**Kick-off memo: hybrid VTOL fixed-wing drone**

Our customer is a start-up that will fly spares and medical goods to islands and remote work sites. Its first users are waiting, and they have pads but no runways. It needs a drone that takes off and lands vertically on electric power, then cruises on a wing with a petrol engine. We plan for 60 aircraft a year, and expect users to ask for changes after the first few.

**Load and range**
- Payload is 30 kg, in the customer's case of 500 x 300 x 230 mm.
- Range is 150 km with 30 kg on board and 500 km with 20 kg.
- Cruise is at 100 km/h or faster.
- Take-off mass stays under 100 kg, the limit of the permit applied for.

**Take-off and landing**
- It works from a pad 6 m square.
- It can hover for 2.5 minutes per flight at full weight.
- The lift rotors can pull at least 1.4 times the full weight, for gusts.
- It survives a touchdown at 1 m/s at full weight, with only its feet touching the ground.

**In the air and outdoors**
- The structure takes a 3 g pull-up at full weight.
- It flies in rain. Payload, batteries and flight electronics are protected to IP54.

**Handling**
- It travels in a van. Taken apart, no piece exceeds 2.1 x 1.0 x 0.8 m.
- Two people rig it in half an hour with hand tools, and have no loose leads to match up at the joints.
- Ground crew can disable the lift rotors and the engine from outside.

**Our shop**
We are a small composites workshop. We cure under vacuum and have no autoclave. Sixty aircraft a year will not carry hardened production tooling, and the first users' changes would scrap it anyway.

## Design

**What 90 kg has to do**

I design for 90 kg at take-off, which leaves 10 kg under the permit limit for growth. The aircraft with batteries is budgeted at 49.7 kg. With cables, hoses and some growth I count on 54 kg, so 36 kg remains for payload and fuel.

Three cases size the structure:
- **Hover:** 883 N on the rotors, and 1.6 times that at full throttle.
- **Pull-up:** 3 g on the wing.
- **Touchdown:** ½ x 90 kg x (1 m/s)² = 45 J into the legs, while the rotors still carry the weight.

**Four fixed rotors and one pusher**

Tilting rotors would save the separate cruise propeller. But they would need a generator for hours of electric cruise, and tilt joints that may never jam. Four fixed rotors only have to start and stop, so they win despite their drag.

They stand on two booms at x = ±850 and y = ±800. In plan their discs just clear the wing, so it does not block their downwash.

Diameter decides hover time. At 90 kg each rotor carries 221 N at an induced speed of 11.1 m/s. That is 2.45 kW ideal, about 4 kW from the battery, and 16 kW for all four. At the 100 kg limit:
- 38-inch rotors need about 18.7 kW and hover for 2.9 minutes on 80% of a 24 Ah pack, at about 47 V under load.
- 30-inch rotors need about 23.7 kW and last 2.3 minutes, which fails.
- 40-inch rotors would roughly halve the gap to the pusher, which is only about 45 mm now.

Each rotor leans 6° outward. Its side force gives 221 N x sin 6° x 0.8 m = 18 N m of yaw, on top of 9 N m of motor reaction, for 0.5% of the lift.

**Payload ahead, petrol under the wing**

The payload would balance best under the wing, but the wing's joiners cross there. The pod would have to be some 60 mm deeper. So the tank goes under the wing, the payload ahead of it, and the batteries in the nose against the engine's weight.

The price is a wide range of balance. I estimate the centre of gravity at y = -79 with 30 kg aboard, and y = 61 empty with a full tank. The tail then uses up to 15 of its 25° for trim.

The booms already reach aft, so they carry the tail as well. An inverted V closes over the pusher's wake and ties the booms together.

**Wing and booms that come apart**

The wing splits at the pod and outside each boom. A 40 mm carbon tube with a 3 mm wall joins the inner wings through the pod. At 3 g each half wing lifts 1.32 kN, 0.95 m outside the pod's keels. That is 1.26 kN m on a section modulus of 3,000 mm³, or 420 MPa before the wing's own weight relieves it. A 30 mm tube with the same wall would see about 800 MPa.

Outboard of the joiner, carbon caps of 15 x 2 mm take over: 278 N m / 46 mm / 30 mm² = 200 MPa.

The boom tube is 44 mm outside and 40.2 inside. At full throttle a motor pulls 353 N, 725 mm from the nearest wing bolt, which gives about 100 MPa. Each boom hangs on two M6 screws that clamp only aluminium.

**Skins, frames and fittings for sixty a year**

- **Skins and shells:** glass and carbon cloth in epoxy, laid in female moulds and cured under vacuum. Soft tooling suits the volume and can be changed. The pod splits on its centre plane, and its hatch openings and leg slots are cut sideways, the way each half leaves its mould. Wing skins are 0.3 mm with a 3 mm foam core and a 0.25 mm lining, so that wide panels don't buckle.
- **Frames, ribs and webs:** laser-cut plywood with slots and tabs, so the parts locate each other. It is sealed with fuel-proof epoxy varnish.
- **Odd shapes** such as formers, tail sockets and servo covers: printed PA12, with no tooling to scrap.
- **Clamps, saddles and leg bridges:** milled aluminium, where screws must stay tight.
- **Tank:** rotomoulded PA6 with a 2 mm wall, holding 25 L.

**Legs that bend and stay straight afterwards**

Each leg is cut from 20 mm plate of aluminium 7075-T6. I estimate that the feet sink 20 mm at 1 m/s. The peak is then 2 x 11.25 J / 0.020 m = 1.1 kN per foot. At the mouth of the leg's bridge, 217 mm inboard, a section 20 wide and 16 deep sees about 290 MPa, or a little more with its rounded edges. The alloy yields near 500 MPa. The tangs of a left and right leg meet in one bridge, where their moments cancel.

The pusher's tip stands 52 mm above the floor, so about 32 mm is left.

**Torque needed against torque given**

| Axis | Needed | Available |
|---|---|---|
| Lift rotor, hover | 9 N m; 10 in front with 30 kg aboard | 11 N m rated |
| Lift rotor, full throttle | 14.7 N m, 169 A | 17 N m peak, 200 A controller |
| Pusher, cruise | about 7 N m at 6,000 rpm | 15 N m rated |
| Aileron at 120 km/h | about 1.5 N m | about 3 N m rated |

The lift motors drive directly, each on two 6002 bearings. Their static rating of nearly 3 kN dwarfs the thrust. The ruddervators are smaller than the ailerons and use the same servo. A fifth servo works the throttle.

For cruise I assume a lift-to-drag ratio of 10: 88 N x 30.6 m/s is 2.7 kW, or about 4.4 kW at the crank with the alternator. The 13 kW engine keeps the rest for climb and for accelerating off the rotors.

**Bought parts**

Motors, controllers, propellers, engine, servos, autopilot, batteries, connectors and carbon tubes are bought. Their standard bolt patterns fix our faces.

**Lift cables and petrol kept apart**

A bulkhead at y = -52 separates the electrics from the fuel bay. The left wing's lift cables cross under the payload floor, and those of both wings reach the roots through dry pockets, so none enters the fuel bay. Four engine leads and the level sender's do, and need a conduit that isn't in the model yet. Plus and minus run side by side to spare the compass. Each controller has its own 125 A fuse, behind a 500 A main fuse.

Pulling the arming plug on the left flank opens the lift switch. The toggle beside it cuts the ignition.

**Building, rigging and service**

Frames and floor are bonded into one skeleton round the strapped tank, and the shells close over it. The tank can't come out again later. Legs, engine and mufflers are then screwed on from outside.

In the field come the joiners, inner wings, booms, outer wings, tail and rotors. Twelve screws hold the structure and sixteen the rotors. Every joint closes its own connector, and one half of each wing and boom connector floats so that the structure alone sets the alignment.

A full-size case goes in with the batteries out. It slides aft, and a plywood gate then holds it off them. That makes a payload change slow: ten hatch screws, two gate screws and 8.6 kg of batteries.

**Check against the brief**

- **30 kg in the customer's case:** met at nominal size, but tightly. The space is 501 x 304 x 232 mm, and the straps under the case take 1.2 mm of its height. That leaves 1 mm of length and 0.6 mm of height under the shelf's screw heads, so we must ask the customer for the case's tolerances.
- **150 km with 30 kg:** to be tested. 6 kg of petrol at an estimated 2.2 kg/h lasts 2.7 h, or about 300 km.
- **500 km with 20 kg:** to be tested. 16 kg of petrol lasts 7.3 h at that rate, or about 800 km. A full tank and the full payload can't fly together.
- **Cruise at 100 km/h:** to be tested. I plan on 110. Stall at full weight is near 87 km/h, so slow flight has little margin; the speed for restarting the lift rotors must be worked out.
- **Under 100 kg:** met, at 90 kg.
- **6 m pad:** the span of 4.8 m fits, with 0.6 m left on each side. Landing that precisely in wind is to be tested.
- **2.5 minutes of hover:** 3.4 minutes by calculation at 340 A; to be tested.
- **1.4 times the weight:** about 1.6 by calculation, or 1.45 in level hover with 30 kg aboard, when the front rotors reach their limit first. That is only 4% over, so the pull on a part-drained pack has to be worked out, then tested.
- **1 m/s touchdown:** holds by calculation for a level landing; to be tested. About 4° nose-up grounds the pusher, and one foot may land first: both cases still need their sums.
- **3 g:** the spar caps hold, at 200 MPa against some 1,000 for pultruded carbon. The joiner's 420 MPa isn't cleared until we have the tube maker's bending strength; the whole wing is to be tested with a proof load.
- **IP54:** to be tested. The hatches close on foam seals, but the front legs' slots and screw holes need sealant. Booms and wings are open below and hold only sealed or coated units.
- **Van:** met. The longest piece is a boom of 1.83 m, and the pod with its propeller is at most 0.74 m wide and 0.79 m high. The rod antenna is unscrewed.
- **Half an hour for two people:** to be tested. There are no loose leads at the joints.
- **Disabling from outside:** met.

design.py (build123d, millimetres) builds the pieces and their assembly, and ends with product, the parts list, where each made piece names the folder of its shop programs. Its other words: bodies: what moves as one, the first standing still; joins: how the copies of a body hold; joints: a tree, each at 0 in the pose drawn; loops: pins that close a linkage; cables: drawn only; order: each copy with the way it comes from, and how far; show: about six seconds of the product at work; carries: the load of its use; yearly: how many are made in a year; spec: the ratings, loads, sizes and flows of such a product; drives: what moves each axis; tools: tool points with their payload; balances: it walks, flies, swims or balances. Part 1 of 6:

FILE: design.py
"""Eagle a hybrid VTOL fixed-wing drone. x along the span (its left wing is +x), y aft, z up; y = 0 midway between the lift rotors."""

import math
from collections import namedtuple
from functools import cache

from build123d import *


GLUE = 0.08  # bond line
RIM = 0.075  # half the bond line between two skins
PLAY = 0.2  # in slots and sliding sleeves
PLY, THICK_PLY, KEEL_T, RING_T = 3, 6, 8, 12
LAP_T, LAP_W, NOSE_LAP = 0.4, 36, 0.05  # glass fibre laps inside the seams; round a leading edge they reach this share of the outline
M3_HOLE, M4_HOLE, M5_HOLE, M6_HOLE, M4_SINK, TAPPING_PILOT = 3.4, 4.5, 5.5, 6.6, 9, 2.3

# Wing. A foil runs from one section (x, leading edge, chord) to another; thickness and camber are shares of the chord.
Foil = namedtuple("Foil", "x0 y0 chord0 x1 y1 chord1 thick camber")
HALF_SPAN, ROOT_X, JOINT_X, TIP_X = 2400, 250, 950, 2320
WING_FOIL = Foil(ROOT_X, -175, 520, HALF_SPAN, -25, 260, 0.14, 0.03)  # NACA 3414
WING_Z, INCIDENCE = 483, 2
# The airframe is moulded: glass and carbon cloth, wet with epoxy, is laid into a female mould for each skin and shell, and cured there under vacuum.
SKIN, FOAM_T, LINING = 0.3, 3, 0.25  # two plies at 45 deg; between the end ribs a PMI foam core lies on them
SANDWICH = SKIN + FOAM_T + LINING + 2 * GLUE
Core = namedtuple("Core", "foil x0 x1 front back")  # front and back are shares of the chord
INNER_CORE, OUTER_CORE = Core(WING_FOIL, 300, 788, 0.1, 0.86), Core(WING_FOIL, 1000, 2236, 0.1, 0.67)
CORE_RAMP, CORE_FLANGE, CORE_GAP = 8, 6, 2  # all round a core the lining runs down to the skin and lies on it; the play in a core's windows
TRAILING_EDGE = 2 * (SKIN + RIM)
SEAM = 0.4  # between panels
SPAR_AT = 0.3  # share of the chord
INNER_CAP, OUTER_CAP = (20, 3, PLY), (15, 2, THICK_PLY)  # carbon strip, and the web under it
DOUBLER_LAYERS, BUTT_LAYERS = 3, 2  # between the main tube and the web: at a panel's ends, and on each side of the rib where two joiners meet
MAIN_TUBE, MAIN_D, MAIN_SLEEVE_D, WING_SLEEVE_D = (42, 13), 40, 43, 46  # y and z on the wing's chord plane; the wing's sleeve bridges the joiners' ends
REAR_TUBE, REAR_D, REAR_SLEEVE_D = (165, 11), 20, 23
JOINER_END = 620  # inside the inner rib
ROOT_PINS, OUTER_PIN = ((-110, 8), (232, 9)), (-60, 7)
PIN_D, PIN_LENGTH, PIN_NOSE = 14, 66, 13
PIN_FLAT = (12, 5)  # length, and height over the axis, of the seat for the locking bush
PIN_BLOCK, BOOM_BLOCK, BLOCK_CHAMFER = (30, 28, 24), (30, 36, 20), 0.5
BUSH_D, SHORT_BUSH, LONG_BUSH, REAR_BUSH, BUSH_RECESS = 16, 31, 36, 14, (10.5, 6)
BUSH_NOSE = (PIN_FLAT[0] - PLAY, 7.5)  # of the short bush: it reaches through the block to the pin, and its shoulder stays 0.5 off the wood
BUSH_FLANGE, BUSH_PILOT = (26, 3), (BUSH_D - 0.2, 4)  # of the bushes on the boom blocks
PLUG_AT = (108, 13)
Connector = namedtuple("Connector", "d flange screws socket plug")  # diameter; length of the oval flange; its screws apart; lengths of the two halves
ROOT_PLUG, SERVO_PLUG = Connector(36, 60, 48, 32, 22), Connector(18, 42, 30, 22, 14)
FLANGE_T, FLANGE_SEAT, MOUNT_T, MOUNT_RIM = 2, 5, 7, 3  # the seat lies this far behind the rib's outer face
FLOAT, FLOAT_BUSH = 0.7, ((4.4, FLANGE_T + PLAY), (7.5, 0.5))  # of one half of each pair, on every side; barrel and head of the bushes that it floats on
CABLE_BAY, BOOM_RIB_HOLE = (83, 141), ((PLUG_AT[0], 20), 12)  # between the two sleeves
DOUBLER_BACK = 72
RIB_RIM, RIB_NOSE = 9, 0.045  # round the windows; the share of the chord that a rib leaves to the nose lap
STIFFENER_PITCH = 80  # of the windows in the stiffeners
TIP_ROWS = ((TIP_X, 0, 0, 1), (2345, 1, 3, 0.96), (2368, 6, 12, 0.84), (2386, 17, 24, 0.6), (2396, 32, 33, 0.34), (HALF_SPAN, 50, 37, 0.16))  # x, nose set back, rise, thickness
SPIGOT, PRINTED_WALL, TIP_WALL = 12, 1.6, 1.2

# Control surfaces
AILERON_X, AILERON_SPAN, AILERON_HINGE, AILERON_THROW = 1750, 1000, 0.75, 20
RUDDER_SPAN, RUDDER_HINGE, RUDDER_THROW = 620, 0.72, 25
END_GAP, HINGE_GAP, HINGE_DEPTH, HINGE_BEVEL = 2, 1.8, 3.2, 28
HINGE_LENGTH, HINGE_LEAF, HINGE_OFF, KNUCKLE_D = 30, 11, 3, 3.5
HINGE_SPOTS = (-0.42, 0.06, 0.42)  # shares of the surface's span
MIDDLE_RIB = 0.12  # share of the aileron's half span
HORN_T, HORN_FOOT = 2, 36
SERVO = (37, 40, 20)  # standard case
SERVO_HOLES, SERVO_FLANGE, SERVO_SHAFT_OFF = (48, 10), (-16, 2.5), 10  # standard 48 x 10 pattern
ARM, ARM_T, ROD, BALL_W = 26, 3, 90, 6
COVER, COVER_Y, COVER_SCREWS = (108, 80, 2.5), -8, (99, 71)
SERVO_FRAME = (COVER[0] + 12, COVER[1] + 8)

# Booms. Hull rows: y, half width, bottom, widest line, top, fullness above and below (2 is an ellipse).
BOOM_X, BOOM_Z, BOOM_END, BOOM_WALL = 850, 430, 925, 0.5
BOOM_ROWS = ((-790, 52, -31, 0, 37, 5, 2.8), (-480, 52, -31, 0, 37, 5, 2.8), (-300, 42, -32, 0, 31, 5, 2.8), (360, 42, -32, 0, 31, 5, 2.8), (490, 52, -31, 0, 37, 5, 2.8),
             (760, 52, -31, 0, 37, 5, 2.8), (860, 38, -29, 0, 28, 3, 2.4), (BOOM_END + 10, 24, -24, 0, 24, 2, 2))
BOWL_D, BOWL_TOP, BOWL_BOTTOM, BOWL_OPENING = 154, 30, -36, 120
BOOM_TUBE_D, BOOM_TUBE_ENDS = 44, (-845, 950)
TAIL_TUBE_D, TAIL_TUBE_ENDS, TAIL_BOLT_Y = 40, (850, 1420), 938
CRUSH_LENGTH, CRUSH_CABLE_X = 24, 10
BOOM_BOLTS_Y = (-75, 220)
SADDLE_T, SADDLE_POST, SADDLE_WALL, SADDLE_TOP, SADDLE_SPIGOT = 20, 28, 4, 52, (BUSH_D - 0.2, 11)
CLAMP, CLAMP_EAR, CLAMP_SLIT, CLAMP_SCREWS = (68, 12, 26), 14, 1, (56, 34)
DOWEL, CLAMP_LEAD_IN = (4, 6), 1.5  # an upright dowel in each cradle sets the motor's cant and station
ROTOR_Y, ROTOR_CANT = 800, 6
MOTOR_D, MOTOR_H, MOTOR_BASE_D, MOTOR_PLATE_T = 130, 55, 104, 4
MOTOR_BOLTS = 80  # circle of four M5
MOTOR_BEARINGS_Z = (2, 35)  # 6002
ESC_Y, ESC, ESC_PLATE, ESC_PLATE_Z, ESC_SCREWS = 620, (54, 118, 13), (62, 196, 3), 36, (44, 182)
ESC_LUGS, ESC_SOCKET_Z = (42, 128), 7
ESC_MOUTH, ESC_PLUG = (30, 8, 8), (32, 16, 10)  # a socket, and the body of its plug; there are 27 between the controller and each former
FORMER_T, NARROW_FORMERS_Y = 10, (-220, 320)
HARNESS_AT, HARNESS_FACE = (30.5, 112), 33  # of the connector between wing and boom: inboard of the boom's axis and aft; above it
HARNESS_SOCKET, HARNESS_PLUG, HARNESS_MOUTH = (15, 68, 28), (12, 68, 43), (9, 62, 10)
HARNESS_EARS, HARNESS_SEAT, HARNESS_RIB = (90, 81), 7, BOOM_BLOCK[0] / 2 + THICK_PLY  # the socket's ears: length, and screws apart; their seat above its face; the rib's face from the boom's axis
BRACKET_TOP, BRACKET_SCREWS = 25, (19, 28)  # the plug's side flange: its seat above the boom's axis; its screws inboard of that, and apart
TAIL_LEAD_Y = 420

# Blades. Rows: radius, chord, pitch angle, thickness, rise.
ROTOR_ROWS = ((15, 28, 0, 9, 0), (40, 38, 7, 9, 0.5), (75, 62, 17, 8.5, 4), (125, 84, 21, 7.5, 5), (200, 80, 16, 6, 3), (300, 65, 11, 4.5, 1), (400, 45, 8, 3, 1), (455, 30, 7, 2.2, 3), (482.5, 12, 6.5, 1.2, 6))
ROTOR_HUB, ROTOR_BOLTS, ROTOR_DISC, PILOT_D = (46, 14), 31, (42, 4), 10
ROTOR_ANGLES = (-9, 10, -2, -3)
PUSHER_ROWS = ((20, 44, 0, 22, 0), (55, 44, 18, 19, 0), (100, 56, 24, 14, 0), (160, 63, 17, 10, 0), (240, 56, 11.5, 7, 0), (320, 41, 8.5, 4.5, 0), (355, 30, 8, 3.2, 0), (368, 16, 7.5, 2, 0))
PUSHER_HUB, PUSHER_BOLTS, PUSHER_DISC, PUSHER_ANGLE = (60, 26), 34, (50, 5), 24

# Tail
TAIL_Y, TAIL_CHORD, TAIL_SLOPE, TAIL_KNEE_X = 1300, 290, 26, 138
TAIL_INCIDENCE, TAIL_PIVOT = 4, 100  # nose down, about a line this far behind the leading edge at the booms: it trims the middle of the loading range
TAIL_FOIL = Foil(-1, 0, TAIL_CHORD, 1, 0, TAIL_CHORD, 0.12, 0)  # NACA 0012
SOCKET_D, SOCKET_ENDS, SOCKET_STUB, TOP_STUB = 46, (1232, 1605), 55, 30
TAIL_CORE = Core(TAIL_FOIL, -296, 296, 0.1, 0.64)
TAIL_SPAR_Y, TAIL_SPAR_D, TAIL_SPAR_GRIPS = 55, 16, (14, 30)  # in the crown and in the socket
BRACE_D, BRACE_WALL, BRACE_RADIUS, BRACE_REACH = 14, 1.5, 56, 80  # the tube that joins the two spars over the crown; its ends lie this far past the knees
TAIL_RIB_X, CROWN_RIB_X, TAIL_CABLE_Y = 110, 46, 140

# Pod
POD_ROWS = ((-975, 0, 360, 360, 360, 2.3, 2.4), (-940, 76, 313, 364, 422, 2.4, 2.6), (-850, 150, 283, 380, 493, 2.6, 3), (-700, 191, 263, 402, 554, 2.7, 3.2), (-500, 201, 253, 425, 587, 2.7, 3.2),
            (-250, 198, 249, 440, 587, 2.7, 3.2), (0, 194, 249, 440, 573, 2.7, 3.2), (250, 185, 256, 432, 549, 2.7, 3.2), (530, 143, 318, 420, 503, 2.5, 2.8))
POD_END, POD_WALL = 506, 0.5  # two plies of carbon twill in fuel-proof epoxy
POCKET, POCKET_WALL, POCKET_PORT = (150, 147, 466), 0.5, (-8, 496)  # behind the main frame each wing root has a dry pocket: its inner wall, rear wall and floor; y and z of the engine leads' way out
POCKET_FLANGES = (12, 5.5)  # for its bond, along the inner and the rear wall
POD_DRAFT, BOOM_DRAFT = 2, 3.5  # a faint ridge along the seams of pod and booms
FAIRING_SPREAD, FAIRING_TAIL, FAIRING_RUN_OUT = (58, 45, 25, 42), 3.6, 10  # on the pod: ahead, aft, up, down; extra half thickness at the trailing edge
HATCH_ENDS, HATCH_CORNER, SILL_Z, SILL_SLOPE = (-845, -226), 10, 460, 6  # the main hatch's side edges rise aft from SILL_Z
LIP_REACH = ((12, 16), (-17, -13), (-24, -20))  # past the hatch's ends and below its sill: the lip's outside, the seal's outside, the opening
HATCH_SCREWS, SILL_SCREWS_Y, SILL_SCREW_RISE = ((70, -834), (90, -237)), (-720, -510, -300), 8
SERVICE_HATCH = ((-36, 88), (272, 104))  # y, half width
SERVICE_REACH = ((6.5, 14), (-4, -13), (-12, -21))  # as LIP_REACH, past its ends and sides
SERVICE_SCREWS_Y, SERVICE_SCREW_IN = (-16, 73, 162, 251), 8
HATCH_GAP, SILL_GAP, LIP_WALL, LIP_JOINT_Y = 0.6, 0.9, 3.6, -540
SEAL_T, SEAL_ROOM = 3, 2.1  # foam tape, squeezed by 30%
NOSE_FRAME_Y, BATTERY_FRAME_Y, HATCH_FRAME_Y, MAIN_FRAME_Y, TANK_FRAME_Y, LEG_FRAME_Y, FIREWALL_Y = -876, -566, -206, -52, 284, 328, 502
BAY, FLOOR_Z = (300, 500, 230), 300
BAY_PLAY, BAY_RADIUS, BATTERY_FRAME_TOP = 2, 4, 470
GATE_W, GATE_EARS, GATE_SCREWS, GATE_TABS = 320, (348, 18), (330, 461), (110, 10)  # the payload's front stop: its ears' width and height; its screws apart, and z; its tabs' x and depth
PAYLOAD_STRAPS = (250, (-490, -290))  # apart, y
BEAM_X, BEAM_LAP = 75, 14
TRAY_Z, SHELF_Z, SHELF_W, DECK_Z, DECK_W, KEEL_X = 293, 537, 252, 463, 230, 110
RAIL_W, SHELF_SCREWS = 20, (232, 100)
TAB, TAB_X = 30, 55
SIDE_WAY, UPPER_WAY = (171, 402, 20, 96), (168, 482, 20, 24)  # x, z, width, height of the cable holes beside the bay
PANEL_X, PANEL_Z, PANEL_H = 179, 414, 116  # the inner faces of the two panels beside the bay: the power board's on the left, the lift bus's on the right
BULKHEAD_PORTS = ((176, 479), (168, 506), (-176, 479), (-168, 506), (14, 553))  # potted grommets in the main frame: four open into the root pockets, the last into the fuel bay
CROSSING, CORE_PITCH = (-136, 280), 7  # y and z where the leads to the far wing cross under the payload floor, side by side
VENTS, VENT_D = ((30, -40), (30, 345), (30, 455)), 8  # they drain and air the fuel bay, on each side of the belly's seam
COLLAR, COLLAR_WALL = (20, 10), 4  # the lap on the shells and the flange on the firewall
TANK_ROWS = ((-46, 176, 266), (180, 176, 266), (280, 158, 312), (476, 128, 330))  # y, half width, bottom; 25 L up to the vent's mouth
TANK_TOP, TANK_WALL, TANK_RADII = 460, 2, (102, 18, 14)  # bottom, top and end radii
TANK_PLAY, EDGING_T, TANK_PADS_Y = 3, 5, (0, 222)  # in the two frames, and the foam that beds it there and under the deck
TANK_PORTS = ((-22, 108), (-66, 108), (22, 108), (66, 108))  # filler, vent, pickup and level sender, under the service hatch
TANK_PORT_D, BUSH_LIP = 13, 2
HOSE, CLUNK = (8, 5), (12, 25)  # outside and bore; diameter and length
BARB, SENDER = (HOSE[1] + 1, 3.6, 13), (26, 12, 185)  # diameter, bore, length; head, its height, probe
STRAP = (25, 1.2)
LIFT_PACK, SYSTEMS_PACK, PACK_Y, PACK_STRAPS = (185, 215, 92), (185, 144, 24), -678, 55
LIFT_PLUGS, SYSTEMS_PLUG = ((26, 18, 26), (22, 14, 26)), (18, 12, 18)  # diameter, mouth, length; plus and minus don't fit each other's socket
LIFT_PLUGS_AT = ((75, -90), (35, -90))
CLEAT = (140, 12)  # ahead of the lift pack; behind it stands the battery frame's sill
LIFT_FUSE, SMALL_FUSE, LIFT_SWITCH = ((36, 84, 26), 98), ((24, 44, 20), 58), ((44, 84, 24), 98)  # size and bolt spacing
LIFT_FUSE_AT, SMALL_FUSES_AT, LIFT_SWITCH_AT = (-17, 408), ((-510, 394), (-510, 368)), (-490, 437)  # x and z on the nose frame; y and z on the panels
BARS_Y, BAR, BAR_GAP, BAR_LIFT = -350, (60, 54, 3), 6, 7
BAR_PITCH, MAIN_LUG_PITCH, CLINCH_HOLE = 13, 16, 6.4  # for M5 self-clinching nuts
BRANCH_FUSE, FUSE_INSERT = (30, 12, 1, 16, 7), (6.4, 7, 10, 1)  # MIDI pattern: bolts apart, width, blade, length and height of the body; diameter, length and flange of the insert under its far end
LUG, MAIN_LUG = (12, 2, 8, 14), (18, 3.5, 16, 22)  # width and thickness of the palm, diameter and length of the barrel, for 8 and 1/0 AWG
COVER_LIFT, SHEET_T = 22, 2  # the covers over bars and board
BOARD, BOARD_RADIUS, BOARD_Y, BOARD_SCREWS, BOARD_LIFT = (170, 96, 1.6), 3, -325, (160, 86), 5  # x runs forward and y up
BOARD_PLUGS = {"pack": (85, -20), "arming": (85, 2), "toggle": (85, 15), "master": (85, 28), "left wing": (-85, 24), "right wing": (-85, 0), "engine": (-85, -24),
               "signals": (-44, 48), "avionics": (-14, 48), "payload": (36, 48)}  # on the board's edges
AUTOPILOT, RADIO, RECEIVER = ((0, -128), (88, 50, 20)), ((-76, -128), (56, 80, 18)), ((76, -128), (56, 70, 14))  # place and size
AUTOPILOT_PAD_T = 3
NOSE_ANTENNA_Y, ROD_ANTENNA_Y, TOP_ANTENNA_Y, FILLER_Y = -930, -150, -112, -6
PAD, STUD_D = (32, 3), 8
FILLER_STUD, FILLER_SEAT = 13, (20, 3)  # the flat seat for its washer: diameter, and depth under the hatch's top
PITOT_D, PITOT_OUT = 6, 76
AIRSPEED, AIRSPEED_Z, AIRSPEED_PORTS = (26, 30, 12), 328, (0, 8)  # x of the total and the static port
STATIC_AT, STATIC_PORT = (-320, 338), (20, 5, 9)  # y and z on each flank, where the pressure is within 2% of the dynamic pressure from still air's at -1 to 7 deg; disc, shank, depth
STATIC_WAY, STATIC_TEE = (165, 330), (-828, 11, 12)  # x and z of the hoses' holes in the battery frame; y, arm and stem of the tee that joins them
ARMING_Y, ARMING_D, ARMING_DEPTH, SWITCHES_Y = -450, 22, 24, (-490, -520)  # the ignition and the master switch; all on the left side
Leg = namedtuple("Leg", "y top")  # its station, and the top of its tang in the pod
FRONT_LEG, REAR_LEG = Leg(-375, 288), Leg(306, 296)
LEG_TRACK, LEG_SLOPE, LEG_W, LEG_DEPTHS = 632, 62, 20, (16, 12)  # between the struts' middles on the floor; fore and aft; across the strut at the pod and at the foot
TOE_X, FOOT_H, LEG_EDGE, LEG_RADII = 340, 11, 3, (20, 12, 4, 2)  # its edges are rounded; under the knee, over the toe, at heel and toe, at the pod's skin
TANG_X, LEG_SCREWS_X, LEG_PLAY, KEY_HOLE = 34, (46, 88), 1.2, 11  # a tang's inner end; its screws; its play in the shell; the holes under the screws
BRIDGE, LEG_NOTCH_Z = (216, 36, 12), 270  # length, width and back of the channel that joins a pair of tangs; the floor beams pass under the front one
BRIDGE_GROOVE, BRIDGE_SCREWS = (21, 12), ((90, 102), 3)  # width and depth of the tangs' groove; x of the screws in its flanges, and how far they lie under its floor
SOLE = (22, 14, 1.5)  # rubber, under each foot

# Engine
CRANK_Z, SHIELD_T, STANDOFF, ISOLATOR, ENGINE_PLATE_T = 420, 0.5, (22, 10), (25, 20), 5
MOUNT_BOLTS, ENGINE_BOLTS = (120, 112), (80, 70)
CYLINDER_Y, CARB_Y, CRANK_SEAT, THROTTLE_Z, THROTTLE_THROW = 94, 50, 186, 70, 37.5  # from the engine's mounting face and axis
EXHAUST_X, EXHAUST_PAD, EXHAUST_BOLTS, STACK_D, STACK_TOP = 82, 45, 62, 37, 646
BOX, BOX_X, BOX_Z, BOX_BOLTS = (44, 64, 26), 106, 410, 78  # ignition and starter boxes
FIREWALL_PORTS, GROMMET = ((26, 484), (-26, 484)), (17, 22, 25)  # one port for the cables, one for the hoses; bore, groove, lips
ALTERNATOR = (92, 132, 8)  # diameter, from the mounting face, length; behind the ring gear

UP, DOWN = (Align.CENTER, Align.CENTER, Align.MIN), (Align.CENTER, Align.CENTER, Align.MAX)
CUT, KEEP = Mode.SUBTRACT, Mode.INTERSECT
UPPER, LOWER = 1, -1


# ---------------------------------------------------------------- places

def place(origin, z=(0, 0, 1), x=None):
    return Plane(origin=origin, x_dir=x, z_dir=z).location


def point(spot, x=0, y=0, z=0):
    return (spot * Pos(x, y, z)).position


def way(spot, x=0, y=0, z=0):
    return point(spot, x, y, z) - spot.position


def across(spot, flip="X"):
    """The same place on the right side, for a piece that is symmetric along its own axis `flip`."""
    plane = Plane(spot)
    origin, x, z = (Vector(-v.X, v.Y, v.Z) for v in (plane.origin, plane.x_dir, plane.z_dir))
    return place(origin, -z if flip == "Z" else z, -x if flip == "X" else x)


def both(*spots, flip="X"):
    return [*spots, *(across(spot, flip) for spot in spots)]


def corners(wide, long):
    return [(x * wide / 2, y * long / 2) for x in (-1, 1) for y in (-1, 1)]


def circle(d, count, start=0):
    return [(d / 2 * math.cos(a), d / 2 * math.sin(a)) for a in (math.radians(start + 360 * k / count) for k in range(count))]


def solve(miss, low, high):
    """Where miss changes its sign."""
    rising = miss(high) > 0
    for _ in range(32):
        middle = (low + high) / 2
        low, high = (low, middle) if (miss(middle) > 0) == rising else (middle, high)
    return middle


def between(rows, at):
    """The row at `at`, on curves that pass through the given rows and never overshoot them."""
    def slope(j, i):
        a, b, c = rows[max(j - 1, 0)], rows[j], rows[min(j + 1, len(rows) - 1)]
        if a is b or b is c:
            return (c[i] - a[i]) / (c[0] - a[0])
        p, q = (b[i] - a[i]) / (b[0] - a[0]), (c[i] - b[i]) / (c[0] - b[0])
        return 2 * p * q / (p + q) if p * q > 0 else 0

    k = min(max(sum(row[0] <= at for row in rows) - 1, 0), len(rows) - 2)
    a, b = rows[k], rows[k + 1]
    h = b[0] - a[0]
    t = (at - a[0]) / h
    return [(1 + 2 * t) * (1 - t) ** 2 * a[i] + t * (1 - t) ** 2 * h * slope(k, i) + t * t * (3 - 2 * t) * b[i] + t * t * (t - 1) * h * slope(k + 1, i) for i in range(1, len(a))]


def curve(points, ends=None):
    return Edge.make_spline(points, ends, parameters=list(range(len(points))), scale=False)


def closed(*edges):
    """A wire of these curves, with a straight line wherever one ends short of the next."""
    gaps = [Edge.make_line(a @ 1, b @ 0) for a, b in zip(edges, (*edges[1:], edges[0])) if (a @ 1 - b @ 0).length > 1e-4]
    return Wire([*edges, *gaps])


def mirrored(piece):
    with BuildPart() as part:
        add(piece)
        mirror(about=Plane.YZ, mode=Mode.REPLACE)
    return part.part


def holes(spots, d, depth=None, z=0):
    """Drills the piece in hand along z: through, or from z down."""
    with Locations(*[(x, y, z) for x, y in spots]):
        Cylinder(d / 2, depth or 2000, align=DOWN if depth else (Align.CENTER,) * 3, mode=CUT)


def dots(spots, d):
    """Round holes in the sketch in hand."""
    with Locations(*spots):
        Circle(d / 2, mode=CUT)


def windows(spots, wide, high, radius=0, mode=CUT):
    """Rectangles in the sketch in hand."""
    with Locations(*spots):
        RectangleRounded(wide, high, radius, mode=mode) if radius else Rectangle(wide, high, mode=mode)


def plate(sketch, thickness):
    with BuildPart() as part:
        extrude(sketch.sketch, thickness / 2, dir=(0, 0, 1), both=True)
    return part.part


def turned(*profile):
    """A body of revolution about z, from (radius, z) corners."""
    return Solid.revolve(Face(Wire.make_polygon([(r, 0, z) for r, z in profile])), 360, Axis.Z)


# ---------------------------------------------------------------- wing and tail sections

def chord_at(foil, x):
    share = (x - foil.x0) / (foil.x1 - foil.x0)
    return foil.y0 + share * (foil.y1 - foil.y0), foil.chord0 + share * (foil.chord1 - foil.chord0)


def chord_y(foil, x, share):
    nose, chord = chord_at(foil, x)
    return nose + share * chord


def foil_z(foil, chord, s, side):
    """NACA four-digit section at the share s of the chord."""
    half = 5 * foil.thick * (0.2969 * math.sqrt(s) - 0.126 * s - 0.3516 * s ** 2 + 0.2843 * s ** 3 - 0.1036 * s ** 4)
    arch = foil.camber * (1 - ((s - 0.4) / (0.4 if s < 0.4 else 0.6)) ** 2)
    return chord * (arch + side * half) + side * TRAILING_EDGE / 2 * s


def foil_slope(foil, chord, s, side):
    return (foil_z(foil, chord, s + 1e-5, side) - foil_z(foil, chord, s - 1e-5, side)) / (2e-5 * chord)


def skin_z(foil, x, y, side, inset=0):
    nose, chord = chord_at(foil, x)
    s = (y - nose) / chord
    return foil_z(foil, chord, s, side) - side * inset * math.hypot(1, foil_slope(foil, chord, s, side))


def foil_curve(foil, x, side, inset=0, end=1, rim=0):
    """One side of the section at x, from the leading edge aft, `inset` under the surface."""
    nose, chord = chord_at(foil, x)
    points, steps = [Vector(x, nose + inset, side * rim)], 16
    for k in range(1, steps + 1):
        s = end * (1 - math.cos(math.pi / 2 * k / steps))
        lean = math.atan(foil_slope(foil, chord, s, side))
        points.append(Vector(x, nose + s * chord + side * inset * math.sin(lean) * (k < steps), foil_z(foil, chord, s, side) - side * inset * math.cos(lean)))
    return curve(points, [Vector(0, 0, points[1].Z - points[0].Z), Vector(0, 1, math.tan(lean)) * (end * chord * math.pi / 2 / steps)])


def foil_wire(foil, x, inset=0, end=1):
    return closed(foil_curve(foil, x, UPPER, inset, end), foil_curve(foil, x, LOWER, inset, end).reversed())


def foil_body(foil, x0, x1, inset=0, end=1):
    return Solid.make_loft([foil_wire(foil, x, inset, end) for x in (x0, x1)], ruled=True)


def foil_face(foil, x, inset=SKIN + GLUE, end=0.93):
    """The section at x, laid flat: chord along x, height along y."""
    return Plane.YZ.offset(x).to_local_coords(Face(foil_wire(foil, x, inset, end)))


Skin = namedtuple("Skin", "foil x0 x1 side trim")


def skin_section(foil, x, side, end=1):
    return closed(foil_curve(foil, x, side, 0, end, RIM), foil_curve(foil, x, side, SKIN, end, RIM).reversed())


def trimmed(sections, trim):
    """The ruled body through these sections, less a sketch in plan."""
    with BuildPart() as part:
        add(Solid.make_loft(sections, ruled=True))
        if trim:
            extrude(trim, 100, dir=(0, 0, 1), both=True, mode=CUT)
    return part.part


def skin(shape):
    """An upper or lower skin from x0 to x1, less its trim."""
    return trimmed([skin_section(shape.foil, x, shape.side) for x in (shape.x0, shape.x1)], shape.trim)


def foil_point(foil, x, side, share, inset):
    nose, chord = chord_at(foil, x)
    lean = math.atan(foil_slope(foil, chord, share, side))
    return Vector(x, nose + share * chord + side * inset * math.sin(lean), foil_z(foil, chord, share, side) - side * inset * math.cos(lean))


def band(foil, x, side, rows, thickness):
    """The section at x of a layer whose outer face runs through (share of the chord, inset) rows."""
    def face(more):
        return [curve([foil_point(foil, x, side, s0 * (s1 / s0) ** (k / 12), more + d0 + (d1 - d0) * k / 12) for k in range(13)]) for (s0, d0), (s1, d1) in zip(rows, rows[1:])]

    return closed(*face(0), *(edge.reversed() for edge in reversed(face(thickness))))


def foam_core(core, side):
    rows = [(share, SKIN + GLUE) for share in (core.front, core.back)]
    return trimmed([band(core.foil, x, side, rows, FOAM_T) for x in (core.x0, core.x1)], core_windows(core, side))


def lining(core, side):
    """The plies over a core; they close the sandwich on the skin."""
    def hat(start, end, unit, top):
        steps = ((CORE_RAMP + CORE_FLANGE, SKIN + GLUE), (CORE_RAMP, SKIN + GLUE), (0, top))
        return [*((start - out / unit, inset) for out, inset in steps), *((end + out / unit, inset) for out, inset in reversed(steps))]

    sections = [band(core.foil, x, side, hat(core.front, core.back, chord_at(core.foil, x)[1], top), LINING) for x, top in hat(core.x0, core.x1, 1, SANDWICH - LINING)]
    return trimmed(sections, core_windows(core, side))


def nose_lap(foil, x0, x1):
    """Laps the two skins inside their leading edge."""
    def face(x, inset):
        return curve([*(foil_curve(foil, x, UPPER, inset) @ (NOSE_LAP * k / 8) for k in range(8, 0, -1)), *(foil_curve(foil, x, LOWER, inset) @ (NOSE_LAP * k / 8) for k in range(9))])

    with BuildPart() as part:
        add(Solid.make_loft([closed(face(x, SKIN + GLUE), face(x, SKIN + GLUE + LAP_T).reversed()) for x in (x0, x1)], ruled=True))
    return part.part


def blunt_nose(foil, x):
    """Cuts the rib in hand back from the nose lap."""
    windows([(chord_y(foil, x, RIB_NOSE) - 50, 0)], 100, 100)


def rib_window(foil, x, y0, y1):
    outline = [(y, skin_z(foil, x, y, side, RIB_RIM)) for y, side in ((y0, LOWER), (y1, LOWER), (y1, UPPER), (y0, UPPER))]
    face = Face(Wire.make_polygon(outline))
    return face.fillet_2d(min(7, 0.35 * (outline[2][1] - outline[1][1]), 0.35 * (outline[3][1] - outline[0][1])), face.vertices())


def reach(foil, spot, x, z, side, inset=SKIN + GLUE):
    """How far a plate at spot runs along its own y, at (x, z), before it meets the skin."""
    def miss(y):
        p = point(spot, x, y, z)
        return p.Z - skin_z(foil, p.X, p.Y, side, inset)
    return solve(miss, -60, 30)


# ---------------------------------------------------------------- pod and boom bodies

@cache
def by_root(rows):
    return [(math.sqrt(row[0] - rows[0][0]), *row[1:]) for row in rows]


def hull_point(rows, y, turn):
    """A point of the left half; turn runs from -90 at the keel to 90 on top."""
    is_pod = rows is POD_ROWS
    half, bottom, widest, top, above, below = between(by_root(rows), math.sqrt(y - rows[0][0])) if is_pod else between(rows, y)
    c, s = math.cos(math.radians(turn)), math.sin(math.radians(turn))
    full, high = (above, top - widest) if s > 0 else (below, widest - bottom)
    s *= (top - bottom) / 2 / high
    r = (abs(c) ** full + abs(s) ** full) ** (-1 / full)
    wide, tall, lean = half * r * c, high * r * s, math.tan(math.radians(POD_DRAFT if is_pod else BOOM_DRAFT))
    return Vector(wide, y, widest + tall - lean * wide * r * s) if is_pod else Vector(wide - lean * abs(tall) * r * c, y, widest + tall)


def hull_spot(rows, y, turn, inset=0):
    """The point at y that lies `inset` under the surface, and the way out there."""
    start = y - inset * (y < rows[0][0] + 20)
    for _ in range(4 if inset else 1):
        p = hull_point(rows, start, turn)
        out = (hull_point(rows, start + 0.002, turn) - p).cross(hull_point(rows, start, turn + 0.01) - hull_point(rows, start, turn - 0.01)).normalized()
        start = max(y + out.Y * inset, rows[0][0] + 0.01)
    p -= out * inset
    return Vector(p.X * (abs(turn) < 90), y, p.Z), out


TURNS = [-90 + 7.5 * k for k in range(25)]


def ring(points):
    return Wire([curve(points), curve([Vector(-p.X, p.Y, p.Z) for p in reversed(points)])])


@cache
def hull_ring(rows, y, inset):
    return ring([hull_spot(rows, y, turn, inset)[0] for turn in TURNS])


def hull_face(rows, y, thickness, inset):
    """The largest outline of a plate across the hull at y, laid flat."""
    sides = [[hull_spot(rows, y + step * thickness / 2, turn, inset)[0] for step in (-1, 1)] for turn in TURNS]
    middle = hull_point(rows, y, 0).Z
    inner = [min(pair, key=lambda p: math.hypot(p.X, p.Z - middle)) for pair in sides]
    return Face(ring([Vector(p.X, p.Z) for p in inner]))


def pod_top(x, y, inset=0):
    """A place on top of the pod, with z pointing out."""
    spot, out = hull_spot(POD_ROWS, y, solve(lambda turn: hull_point(POD_ROWS, y, turn).X - abs(x), 0, 90) if x else 90)
    out = Vector(math.copysign(out.X, x) if x else 0, out.Y, out.Z).normalized()
    return place(Vector(x, y, spot.Z) - out * inset, out, Vector(0, 1, 0).cross(out))


def pod_side(y, z=None):
    """A place on the left flank, on its widest line or at z."""
    spot, out = hull_spot(POD_ROWS, y, solve(lambda turn: hull_point(POD_ROWS, y, turn).Z - z, -90, 90) if z else 0)
    return place(spot, out, Vector(0, 0, 1).cross(out))


@cache
def pod_body(inset):
    """The pod `inset` under its surface; it runs a little past the firewall."""
    nose, count = POD_ROWS[0][0] + inset, 42
    stations = [nose + (POD_END + 18 - nose) * (math.hypot(k / count, 0.2) - 0.2) / (math.hypot(1, 0.2) - 0.2) for k in range(1, count + 1)]
    return Solid.make_loft([Vertex(0, nose, POD_ROWS[0][2]), *(hull_ring(POD_ROWS, y, inset) for y in stations)])


def pod_half_width(y, z):
    return hull_point(POD_ROWS, y, solve(lambda turn: hull_point(POD_ROWS, y, turn).Z - z, -90, 90)).X


def fairing_point(t, u):
    """t runs from the wing's root to just under the pod's surface; u from -1 at the lower trailing edge round the nose to 1, and on round the tail to 1.5."""
    ahead, aft, up, down = (size * t * (0.55 + 0.45 * t) for size in FAIRING_SPREAD)
    s, side = 1 - math.cos(min(abs(u), 1) * math.pi / 2), math.copysign(1, u)
    upper, lower = (foil_z(WING_FOIL, WING_FOIL.chord0, s, face) + face * (swell * (1.5 * math.sqrt(s) * (1 - s) + s) + FAIRING_TAIL * s ** 6) for face, swell in ((UPPER, up), (LOWER, down)))
    y, z = WING_FOIL.y0 - ahead + s * (WING_FOIL.chord0 + ahead + aft), upper if side > 0 else lower
    if abs(u) > 1:
        turn = (abs(u) - 1) * math.pi
        y, z = y + 0.45 * (upper - lower) * math.sin(turn), (upper + lower) / 2 + side * (upper - lower) / 2 * math.cos(turn)
    p = point(WING, 0, y, z)
    wall, fade = pod_half_width(p.Y, p.Z), 1 - t
    return Vector(wall + (ROOT_X + FAIRING_RUN_OUT - wall - 6) * fade ** 3 + 9 * fade - 3, p.Y, p.Z)


@cache
def fairing_spot(t, u):
    p, step = fairing_point(t, u), 0.04 if abs(u) >= 1 else 0.001
    wrapped = lambda v: v - 3 if v > 1.5 else v
    along, around = fairing_point(t + 0.001, u) - p, fairing_point(t, wrapped(u + step)) - fairing_point(t, u - step)
    return p, around.cross(along).normalized()


@cache
def fairing_body(inset):
    """The wing root that grows out of the pod's left shoulder; it runs a little past the root."""
    def section(t, squash=lambda p: p):
        at = lambda u: squash(fairing_spot(t, u)[0] - fairing_spot(t, u)[1] * inset)
        return Wire([curve([at(k / 16) for k in range(-16, 17)]), curve([at(u) for u in (1, 1.125, 1.25, 1.375, 1.5, -1.375, -1.25, -1.125, -1)])])

    sections = [section(0, lambda p: Vector(ROOT_X + FAIRING_RUN_OUT, p.Y, p.Z)), *(section(k / 10) for k in range(1, 11))]
    buried = section(1, lambda p: Vector(20, p.Y, 0.5 * (p.Z + WING_Z - 30)))
    return Solid(Shell([Face(sections[0]), *Shell.make_loft(sections).faces(), *Shell.make_loft([sections[-1], buried], ruled=True).faces(), Face(buried)]))


@cache
def boom_body(inset):
    """The beam with its two round motor pods; it runs a little past its open end."""
    lengths = []
    for a, b in zip(BOOM_ROWS, BOOM_ROWS[1:]):
        stations = [a[0] + (b[0] - a[0]) * k / 6 for k in range(7)]
        for part in [stations[::6]] if a[1:] == b[1:] else [stations[:4], stations[3:]]:
            lengths.append(Solid.make_loft([hull_ring(BOOM_ROWS, y, inset) for y in part]).faces().sort_by(Axis.Y))
    beam = Solid(Shell([lengths[0][0], *(face for faces in lengths for face in faces[1:-1]), lengths[-1][-1]]))
    r, top, bottom = BOWL_D / 2 - inset, BOWL_TOP - inset, BOWL_BOTTOM + inset
    half = Face(Wire.make_polygon([(0, 0, bottom), (r - 3, 0, bottom), (r, 0, 0), (r - 2, 0, top), (0, 0, top)]))
    half = half.fillet_2d(33 - inset, [v for v in half.vertices() if v.X > 1 and v.Z < -1])
    half = half.fillet_2d(11 - inset, [v for v in half.vertices() if v.X > 1 and v.Z > top - 0.1])
    bowl = Solid.revolve(half, 360, Axis.Z)
    return beam.fuse(*(bowl.moved(Pos(0, y * ROTOR_Y, 0)) for y in (-1, 1)))


# ---------------------------------------------------------------- where the main parts stand

WING = Pos(0, 0, WING_Z) * Rot(-INCIDENCE, 0, 0)
ALONG_X, ALONG_Y, FLIPPED = Plane.YZ.location, Rot(-90, 0, 0), Rot(180, 0, 0)
BOOMS = both(Pos(BOOM_X, 0, BOOM_Z))
CLAMP_SEATS = [boom * Rot(0, side * ROTOR_CANT, 0) * Pos(0, end * ROTOR_Y, 0) for boom, side in zip(BOOMS, (1, -1)) for end in (-1, 1)]
MOTOR_Z = CLAMP[2] + MOTOR_PLATE_T
MOTORS = [seat * Pos(0, 0, MOTOR_Z) for seat in CLAMP_SEATS]
ROTORS = [motor * Rot(0, 0, angle) for motor, angle in zip(MOTORS, ROTOR_ANGLES)]
MOTOR_HOLES = circle(MOTOR_BOLTS, 4, 45)
CLAMP_HOLES, (CLAMP_OFF, CLAMP_Y) = corners(*CLAMP_SCREWS), corners(*CLAMP_SCREWS)[-1]
ESC_SPOTS = [boom * Pos(0, end * ESC_Y, ESC_PLATE_Z) for boom in BOOMS for end in (-1, 1)]
WIDE_FORMERS_Y = [end * ESC_Y + step * ESC_SCREWS[1] / 2 for end in (-1, 1) for step in (-1, 1)]

TAIL_RUN = (BOOM_X - TAIL_KNEE_X) / math.cos(math.radians(TAIL_SLOPE))
TAIL_HALF = (TAIL_RUN - SOCKET_STUB - TOP_STUB) / 2
TAIL_SET = Pos(0, TAIL_Y + TAIL_PIVOT, 0) * Rot(TAIL_INCIDENCE, 0, 0) * Pos(0, -TAIL_PIVOT, 0)
TAIL_ROOT = TAIL_SET * Rot(0, TAIL_SLOPE, 0)  # on the left boom; its x runs down the panel
TAILS = both(BOOMS[0] * TAIL_ROOT * Pos(-SOCKET_STUB - TAIL_HALF, 0, 0))
TAIL_TOP = Pos(0, 0, BOOM_Z) * TAIL_SET * Pos(0, 0, TAIL_RUN * math.sin(math.radians(TAIL_SLOPE)))

INNER_ENDS, OUTER_ENDS = (ROOT_X + SEAM, JOINT_X - SEAM / 2), (JOINT_X + SEAM / 2, TIP_X - SEAM / 2)
INNER_RIBS = (INNER_ENDS[0] + PLY / 2, JOINER_END, BOOM_X - (BOOM_BLOCK[0] + THICK_PLY) / 2, BOOM_X + (BOOM_BLOCK[0] + THICK_PLY) / 2, INNER_ENDS[1] - PLY / 2)
CLOSING_RIB = END_GAP + PLY / 2
OUTER_RIBS = (OUTER_ENDS[0] + PLY / 2, AILERON_X - AILERON_SPAN / 2 - CLOSING_RIB, AILERON_X - AILERON_SPAN / 6, AILERON_X + AILERON_SPAN / 6, AILERON_X + AILERON_SPAN / 2 + CLOSING_RIB)
ROOT_DOUBLERS, JOINT_DOUBLERS, JOINER_DOUBLERS = ([x + side * (PLY / 2 + (layer + 0.5) * THICK_PLY) for layer in range(DOUBLER_LAYERS)] for x, side in ((INNER_RIBS[0], 1), (OUTER_RIBS[0], 1), (OUTER_RIBS[1], -1)))
BUTT_DOUBLERS = [JOINER_END + side * (layer + 1) * THICK_PLY for side in (-1, 1) for layer in range(BUTT_LAYERS)]

Stiffener = namedtuple("Stiffener", "ribs y0 y1 inset")


def on_share(ribs, share, inset):
    return Stiffener(ribs, *(chord_y(WING_FOIL, x, share) for x in (ribs[0], ribs[-1])), inset)


# One web in each panel parts its widest bay; no strip of sandwich is wider than 215
INNER_STIFFENER, OUTER_STIFFENER = on_share(INNER_RIBS[:3], 0.73, SANDWICH), on_share(OUTER_RIBS[:2], 0.79, SKIN)

POD_RIB_X = ROOT_X - PLY / 2
ROOT_LOCKS = [WING * Pos(POD_RIB_X - (PLY + PIN_BLOCK[0]) / 2, *at) for at in ROOT_PINS]
OUTER_LOCK = WING * Pos(INNER_RIBS[-1] - (PLY + PIN_BLOCK[0]) / 2, *OUTER_PIN) * FLIPPED
LOCKS = [*ROOT_LOCKS, OUTER_LOCK]
PIN_ANCHORS = [WING * Pos(x + (PLY + PIN_BLOCK[0]) / 2, *at) for x, at in (*((INNER_RIBS[0], at) for at in ROOT_PINS), (OUTER_RIBS[0], OUTER_PIN))]
SADDLE_SHOULDER = SADDLE_TOP - SADDLE_SPIGOT[1]
BOOM_SEATS = [Pos(BOOM_X, y, BOOM_Z + SADDLE_SHOULDER) for y in BOOM_BOLTS_Y]  # where a saddle's shoulder bears on its block
BOOM_BUSHES = [seat * Pos(0, 0, BOOM_BLOCK[2] - BUSH_PILOT[1]) for seat in BOOM_SEATS]
HARNESS = Pos(-HARNESS_AT[0], HARNESS_AT[1], HARNESS_FACE)  # on the left boom

FIREWALL_FACE = FIREWALL_Y + THICK_PLY / 2 + SHIELD_T
ENGINE = Pos(0, FIREWALL_FACE + STANDOFF[1] + ISOLATOR[1] + ENGINE_PLATE_T, CRANK_Z)
CRANK = ENGINE * Rot(0, PUSHER_ANGLE, 0) * ALONG_Y
THROTTLE = ENGINE * place((0, -SERVO_FLANGE[0], THROTTLE_Z), x=(0, 1, 0))
THROTTLE_SERVO = THROTTLE * Pos(0, -ROD, 0)

Control = namedtuple("Control", "foil x span share hinge cover servo horn")


def control(foil, x, span, share):
    """A hinged surface in its panel: the hinge line (x along it), the servo's cover and shaft, and the hole in the horn."""
    a, b, middle = (Vector(at, chord_y(foil, at, share), skin_z(foil, at, chord_y(foil, at, share), UPPER) - HINGE_DEPTH) for at in (x - span / 2, x + span / 2, x))
    hinge = place(middle, (b - a).cross(Vector(0, 1, 0)), b - a)
    front, back = (reach(foil, hinge * Rot(90, 0, 0), 0, ROD - COVER_Y - end * COVER[1] / 2, LOWER, 0) for end in (-1, 1))
    cover = hinge * Pos(0, COVER_Y - ROD, (front + back) / 2) * Rot(math.degrees(math.atan2(back - front, COVER[1])), 0, 0)
    servo = cover * Pos(0, -COVER_Y, COVER[2] + SERVO[2] / 2)
    shaft = (hinge.inverse() * servo).position
    return Control(foil, x, span, share, hinge, cover, servo, (shaft.Y + ROD, shaft.Z - ARM))


AILERON = control(WING_FOIL, AILERON_X, AILERON_SPAN, AILERON_HINGE)
RUDDER = control(TAIL_FOIL, 0, RUDDER_SPAN, RUDDER_HINGE)


def on_controls(where, flip="X"):
    """A place on each of the four surfaces: left and right aileron, left and right ruddervator."""
    return both(WING * where(AILERON), flip=flip) + both(TAILS[0] * where(RUDDER), flip=flip)


HINGES, COVERS = on_controls(lambda c: c.hinge), on_controls(lambda c: c.cover)
SERVOS = [*on_controls(lambda c: c.servo), THROTTLE_SERVO]
HORN_PINS = [*on_controls(lambda c: c.hinge * Pos(0, *c.horn)), THROTTLE * Pos(0, 0, -ARM)]
ARM_PINS = [pin * Pos(0, -ROD, 0) for pin in HORN_PINS]
BALL_X = (HORN_T + BALL_W) / 2
BEHIND_BALL = Pos(2 * BALL_X, 0, 0) * Rot(0, 0, 180)  # the throttle's lever faces the servo's arm


# ---------------------------------------------------------------- wing

def fixed_edge(c, side):
    """Where the panel's skin ends ahead of the hinge line."""
    return -HINGE_GAP / 2 if side == UPPER else -HINGE_OFF


def moving_edge(c, side, x):
    """Where the surface's skin begins behind the hinge line, x along that line."""
    if side == UPPER:
        return HINGE_GAP / 2
    spot = c.hinge * Rot(90 + HINGE_BEVEL, 0, 0)
    return (c.hinge.inverse() * spot * Pos(x, reach(c.foil, spot, x, -HINGE_OFF, LOWER), -HINGE_OFF)).position.Y - PLAY


def hinge_y(c, x):
    return chord_y(c.foil, x, c.share)


def on_chord_plane(spot):
    """A place in the wing's own plan."""
    at = (WING.inverse() * spot).position
    return at.X, at.Y


def inner_skin(side):
    with BuildSketch() as trim:
        if side == UPPER:
            with Locations(*[on_chord_plane(bush * Pos(0, 0, length - 3)) for bush, length in zip(BOOM_BUSHES, (LONG_BUSH, REAR_BUSH))]):
                Circle(BUSH_D / 2 + 0.6)
        else:
            with Locations(on_chord_plane(OUTER_LOCK)):
                Circle(BUSH_D / 2 + 0.6)
            windows([on_chord_plane(seat) for seat in BOOM_SEATS], SADDLE_POST + 3, SADDLE_T + 3, 2, Mode.ADD)
            windows([on_chord_plane(BOOMS[0] * HARNESS)], HARNESS_SOCKET[0] + 3, HARNESS_EARS[0] + 3, 2, Mode.ADD)
    return Skin(WING_FOIL, *INNER_ENDS, side, trim.sketch)


def cover_spot(c):
    """The servo's cover in its panel's plan."""
    along = way(c.cover, x=1)
    return Location(Vector(*tuple(c.cover.position)[:2]), math.degrees(math.atan2(along.Y, along.X)))


def panel_skin(c, ends, side):
    """The skin of a panel that carries the surface c and its servo."""
    x0, x1 = c.x - c.span / 2 - END_GAP, c.x + c.span / 2 + END_GAP
    aft = chord_y(c.foil, x0, 1) + 20
    with BuildSketch() as trim:
        Polygon(*[(x, hinge_y(c, x) + fixed_edge(c, side)) for x in (x0, x1)], (x1, aft), (x0, aft), align=None)
        if side == LOWER:
            with Locations(cover_spot(c)):
                RectangleRounded(COVER[0] + 1.2, COVER[1] + 1.2, 6.6)
    return Skin(c.foil, *ends, side, trim.sketch)


def surface_skin(c, side):
    x0, x1 = c.x - c.span / 2 - 5, c.x + c.span / 2 + 5
    ahead = chord_at(c.foil, x0)[0] - 10
    with BuildSketch() as trim:
        Polygon((x0, ahead), (x1, ahead), *[(x, hinge_y(c, x) + moving_edge(c, side, x - c.x)) for x in (x1, x0)], align=None)
        if side == LOWER:
            slot = [point(c.hinge, x * (HORN_T / 2 + 1.1), y, c.horn[1] / 2) for x, y in ((-1, 0), (1, 0), (1, HORN_FOOT + 1), (-1, HORN_FOOT + 1))]
            Polygon(*[(p.X, p.Y) for p in slot], align=None)
    return Skin(c.foil, x0 + 5, x1 - 5, side, trim.sketch)


@cache
def make_left_inner_upper_skin():
    return skin(inner_skin(UPPER))


@cache
def make_left_inner_lower_skin():
    return skin(inner_skin(LOWER))


@cache
def make_left_outer_upper_skin():
    return skin(panel_skin(AILERON, OUTER_ENDS, UPPER))


@cache
def make_left_outer_lower_skin():
    return skin(panel_skin(AILERON, OUTER_ENDS, LOWER))


@cache
def make_left_aileron_upper_skin():
    return skin(surface_skin(AILERON, UPPER))

@cache
def make_left_aileron_lower_skin():
    return skin(surface_skin(AILERON, LOWER))


def make_right_inner_upper_skin():
    return mirrored(make_left_inner_upper_skin())


def make_right_inner_lower_skin():
    return mirrored(make_left_inner_lower_skin())


def make_right_outer_upper_skin():
    return mirrored(make_left_outer_upper_skin())


def make_right_outer_lower_skin():
    return mirrored(make_left_outer_lower_skin())


def make_right_aileron_upper_skin():
    return mirrored(make_left_aileron_upper_skin())


def make_right_aileron_lower_skin():
    return mirrored(make_left_aileron_lower_skin())


JOINER_LAND = (min(JOINER_DOUBLERS) - THICK_PLY / 2, OUTER_RIBS[1] + PLY / 2, chord_y(WING_FOIL, OUTER_RIBS[1], SPAR_AT) + OUTER_CAP[0] / 2)  # from x to x, and from this y aft


def core_windows(core, side):
    """Where the joiner's doublers and a servo's frame are bonded to a lower skin itself."""
    if side == UPPER or core is INNER_CORE:
        return None
    x0, x1, front = JOINER_LAND
    with BuildSketch() as lands:
        with Locations(cover_spot(AILERON if core is OUTER_CORE else RUDDER)):
            Rectangle(*(size + 2 * CORE_GAP for size in SERVO_FRAME))
        if core is OUTER_CORE:
            with Locations(((x0 + x1) / 2, front - 2 * PLAY)):
                Rectangle(x1 - x0 + 2 * CORE_GAP, DOUBLER_BACK + CORE_GAP - front, align=(Align.CENTER, Align.MIN))
    return lands.sketch


@cache
def make_left_inner_upper_core():
    return foam_core(INNER_CORE, UPPER)


@cache
def make_left_inner_lower_core():
    return foam_core(INNER_CORE, LOWER)


@cache
def make_left_outer_upper_core():
    return foam_core(OUTER_CORE, UPPER)


@cache
def make_left_outer_lower_core():
    return foam_core(OUTER_CORE, LOWER)


def make_right_inner_upper_core():
    return mirrored(make_left_inner_upper_core())


def make_right_inner_lower_core():
    return mirrored(make_left_inner_lower_core())


def make_right_outer_upper_core():
    return mirrored(make_left_outer_upper_core())


def make_right_outer_lower_core():
    return mirrored(make_left_outer_lower_core())


@cache
def make_left_inner_upper_lining():
    return lining(INNER_CORE, UPPER)


@cache
def make_left_inner_lower_lining():
    return lining(INNER_CORE, LOWER)


@cache
def make_left_outer_upper_lining():
    return lining(OUTER_CORE, UPPER)


@cache
def make_left_outer_lower_lining():
    return lining(OUTER_CORE, LOWER)


def make_right_inner_upper_lining():
    return mirrored(make_left_inner_upper_lining())


def make_right_inner_lower_lining():
    return mirrored(make_left_inner_lower_lining())


def make_right_outer_upper_lining():
    return mirrored(make_left_outer_upper_lining())


def make_right_outer_lower_lining():
    return mirrored(make_left_outer_lower_lining())


def cap_z(x, cap, side):
    """The face of a spar cap that lies on the web."""
    y = chord_y(WING_FOIL, x, SPAR_AT)
    return side * (min(side * skin_z(WING_FOIL, x, y + edge * cap[0] / 2, side, SANDWICH + GLUE / 2) for edge in (-1, 1)) - cap[1])


def web_spot(ribs):
    a, b = (Vector(x, chord_y(WING_FOIL, x, SPAR_AT)) for x in (ribs[0], ribs[-1]))
    return place((a + b) / 2, (b - a).cross(Vector(0, 0, 1)), b - a)


def cap_spot(ribs, cap, side):
    a, b = (Vector(x, chord_y(WING_FOIL, x, SPAR_AT), cap_z(x, cap, side) + side * cap[1] / 2) for x in (ribs[0], ribs[-1]))
    return place((a + b) / 2, (b - a).cross(Vector(0, 1, 0)), b - a)


def spar_web(ribs, cap, slots):
    """The web between a panel's end ribs, slotted from below for the others, whose thicknesses are `slots`."""
    spot = web_spot(ribs)
    along = lambda x: (x - spot.position.X) / way(spot, x=1).X
    x0, x1 = ribs[0] + PLY / 2 + GLUE, ribs[-1] - PLY / 2 - GLUE
    with BuildSketch() as outline:
        Polygon(*[(along(x), cap_z(x, cap, side) - side * GLUE / 2) for x, side in ((x0, LOWER), (x1, LOWER), (x1, UPPER), (x0, UPPER))], align=None)
        for x, thick in zip(ribs[1:-1], slots):
            windows([(along(x), MAIN_TUBE[1] - 30)], thick + PLAY, 60)
    return plate(outline, cap[2])


def make_inner_web():
    return spar_web(INNER_RIBS, INNER_CAP, (THICK_PLY, THICK_PLY, THICK_PLY))


def make_outer_web():
    return spar_web(OUTER_RIBS, OUTER_CAP, (PLY, PLY, PLY))


def rib_thickness(x):
    return THICK_PLY if x in INNER_RIBS[1:4] else PLY


def stiffener_y(web, x):
    return web.y0 + (web.y1 - web.y0) * (x - web.ribs[0]) / (web.ribs[-1] - web.ribs[0])


def stiffener_z(web, x):
    """Its lower and upper edge at x."""
    return [side * min(side * skin_z(WING_FOIL, x, stiffener_y(web, x) + face * PLY / 2, side, web.inset + GLUE) for face in (-1, 1)) for side in (LOWER, UPPER)]


def stiffener_spot(web):
    a, b = Vector(web.ribs[0], web.y0), Vector(web.ribs[-1], web.y1)
    return place((a + b) / 2, (b - a).cross(Vector(0, 0, 1)), b - a)


def stiffener(web):
    """Bonded to both skins; it butts on its first and last rib, and is slotted from below for the others."""
    spot = stiffener_spot(web)
    along = lambda x: (x - spot.position.X) / way(spot, x=1).X
    x0, x1 = (x + end * (rib_thickness(x) / 2 + GLUE) for x, end in ((web.ribs[0], 1), (web.ribs[-1], -1)))
    with BuildSketch() as outline:
        Polygon(*[(along(x), stiffener_z(web, x)[edge]) for x, edge in ((x0, 0), (x1, 0), (x1, 1), (x0, 1))], align=None)
        for x in web.ribs[1:-1]:
            windows([(along(x), sum(stiffener_z(web, x)) / 2 - 30)], rib_thickness(x) + PLAY, 60)
        for a, b in zip(web.ribs, web.ribs[1:]):
            count = round((b - a) / STIFFENER_PITCH)
            for x in (a + (b - a) * (k + 0.5) / count for k in range(count)):
                low, high = stiffener_z(web, x)
                if high - low > 3 * RIB_RIM:
                    windows([(along(x), (low + high) / 2)], (b - a) / count - 2 * RIB_RIM, high - low - 2 * RIB_RIM, RIB_RIM / 2)
    return plate(outline, PLY)


def make_inner_rear_stiffener():
    return stiffener(INNER_STIFFENER)


def make_outer_rear_stiffener():
    return stiffener(OUTER_STIFFENER)


def wing_nose_lap(ribs):
    return nose_lap(WING_FOIL, ribs[0] + PLY, ribs[-1] - PLY)


def spar_cap(ribs, cap):
    with BuildPart() as part:
        Box(round(ribs[-1] - ribs[0] - PLY - 1), *cap[:2])
    return part.part


def cap_notches(x, cap):
    windows([(chord_y(WING_FOIL, x, SPAR_AT), cap_z(x, cap, side) + side * (10 - GLUE)) for side in (UPPER, LOWER)], cap[0] + 2 * PLAY, 20)
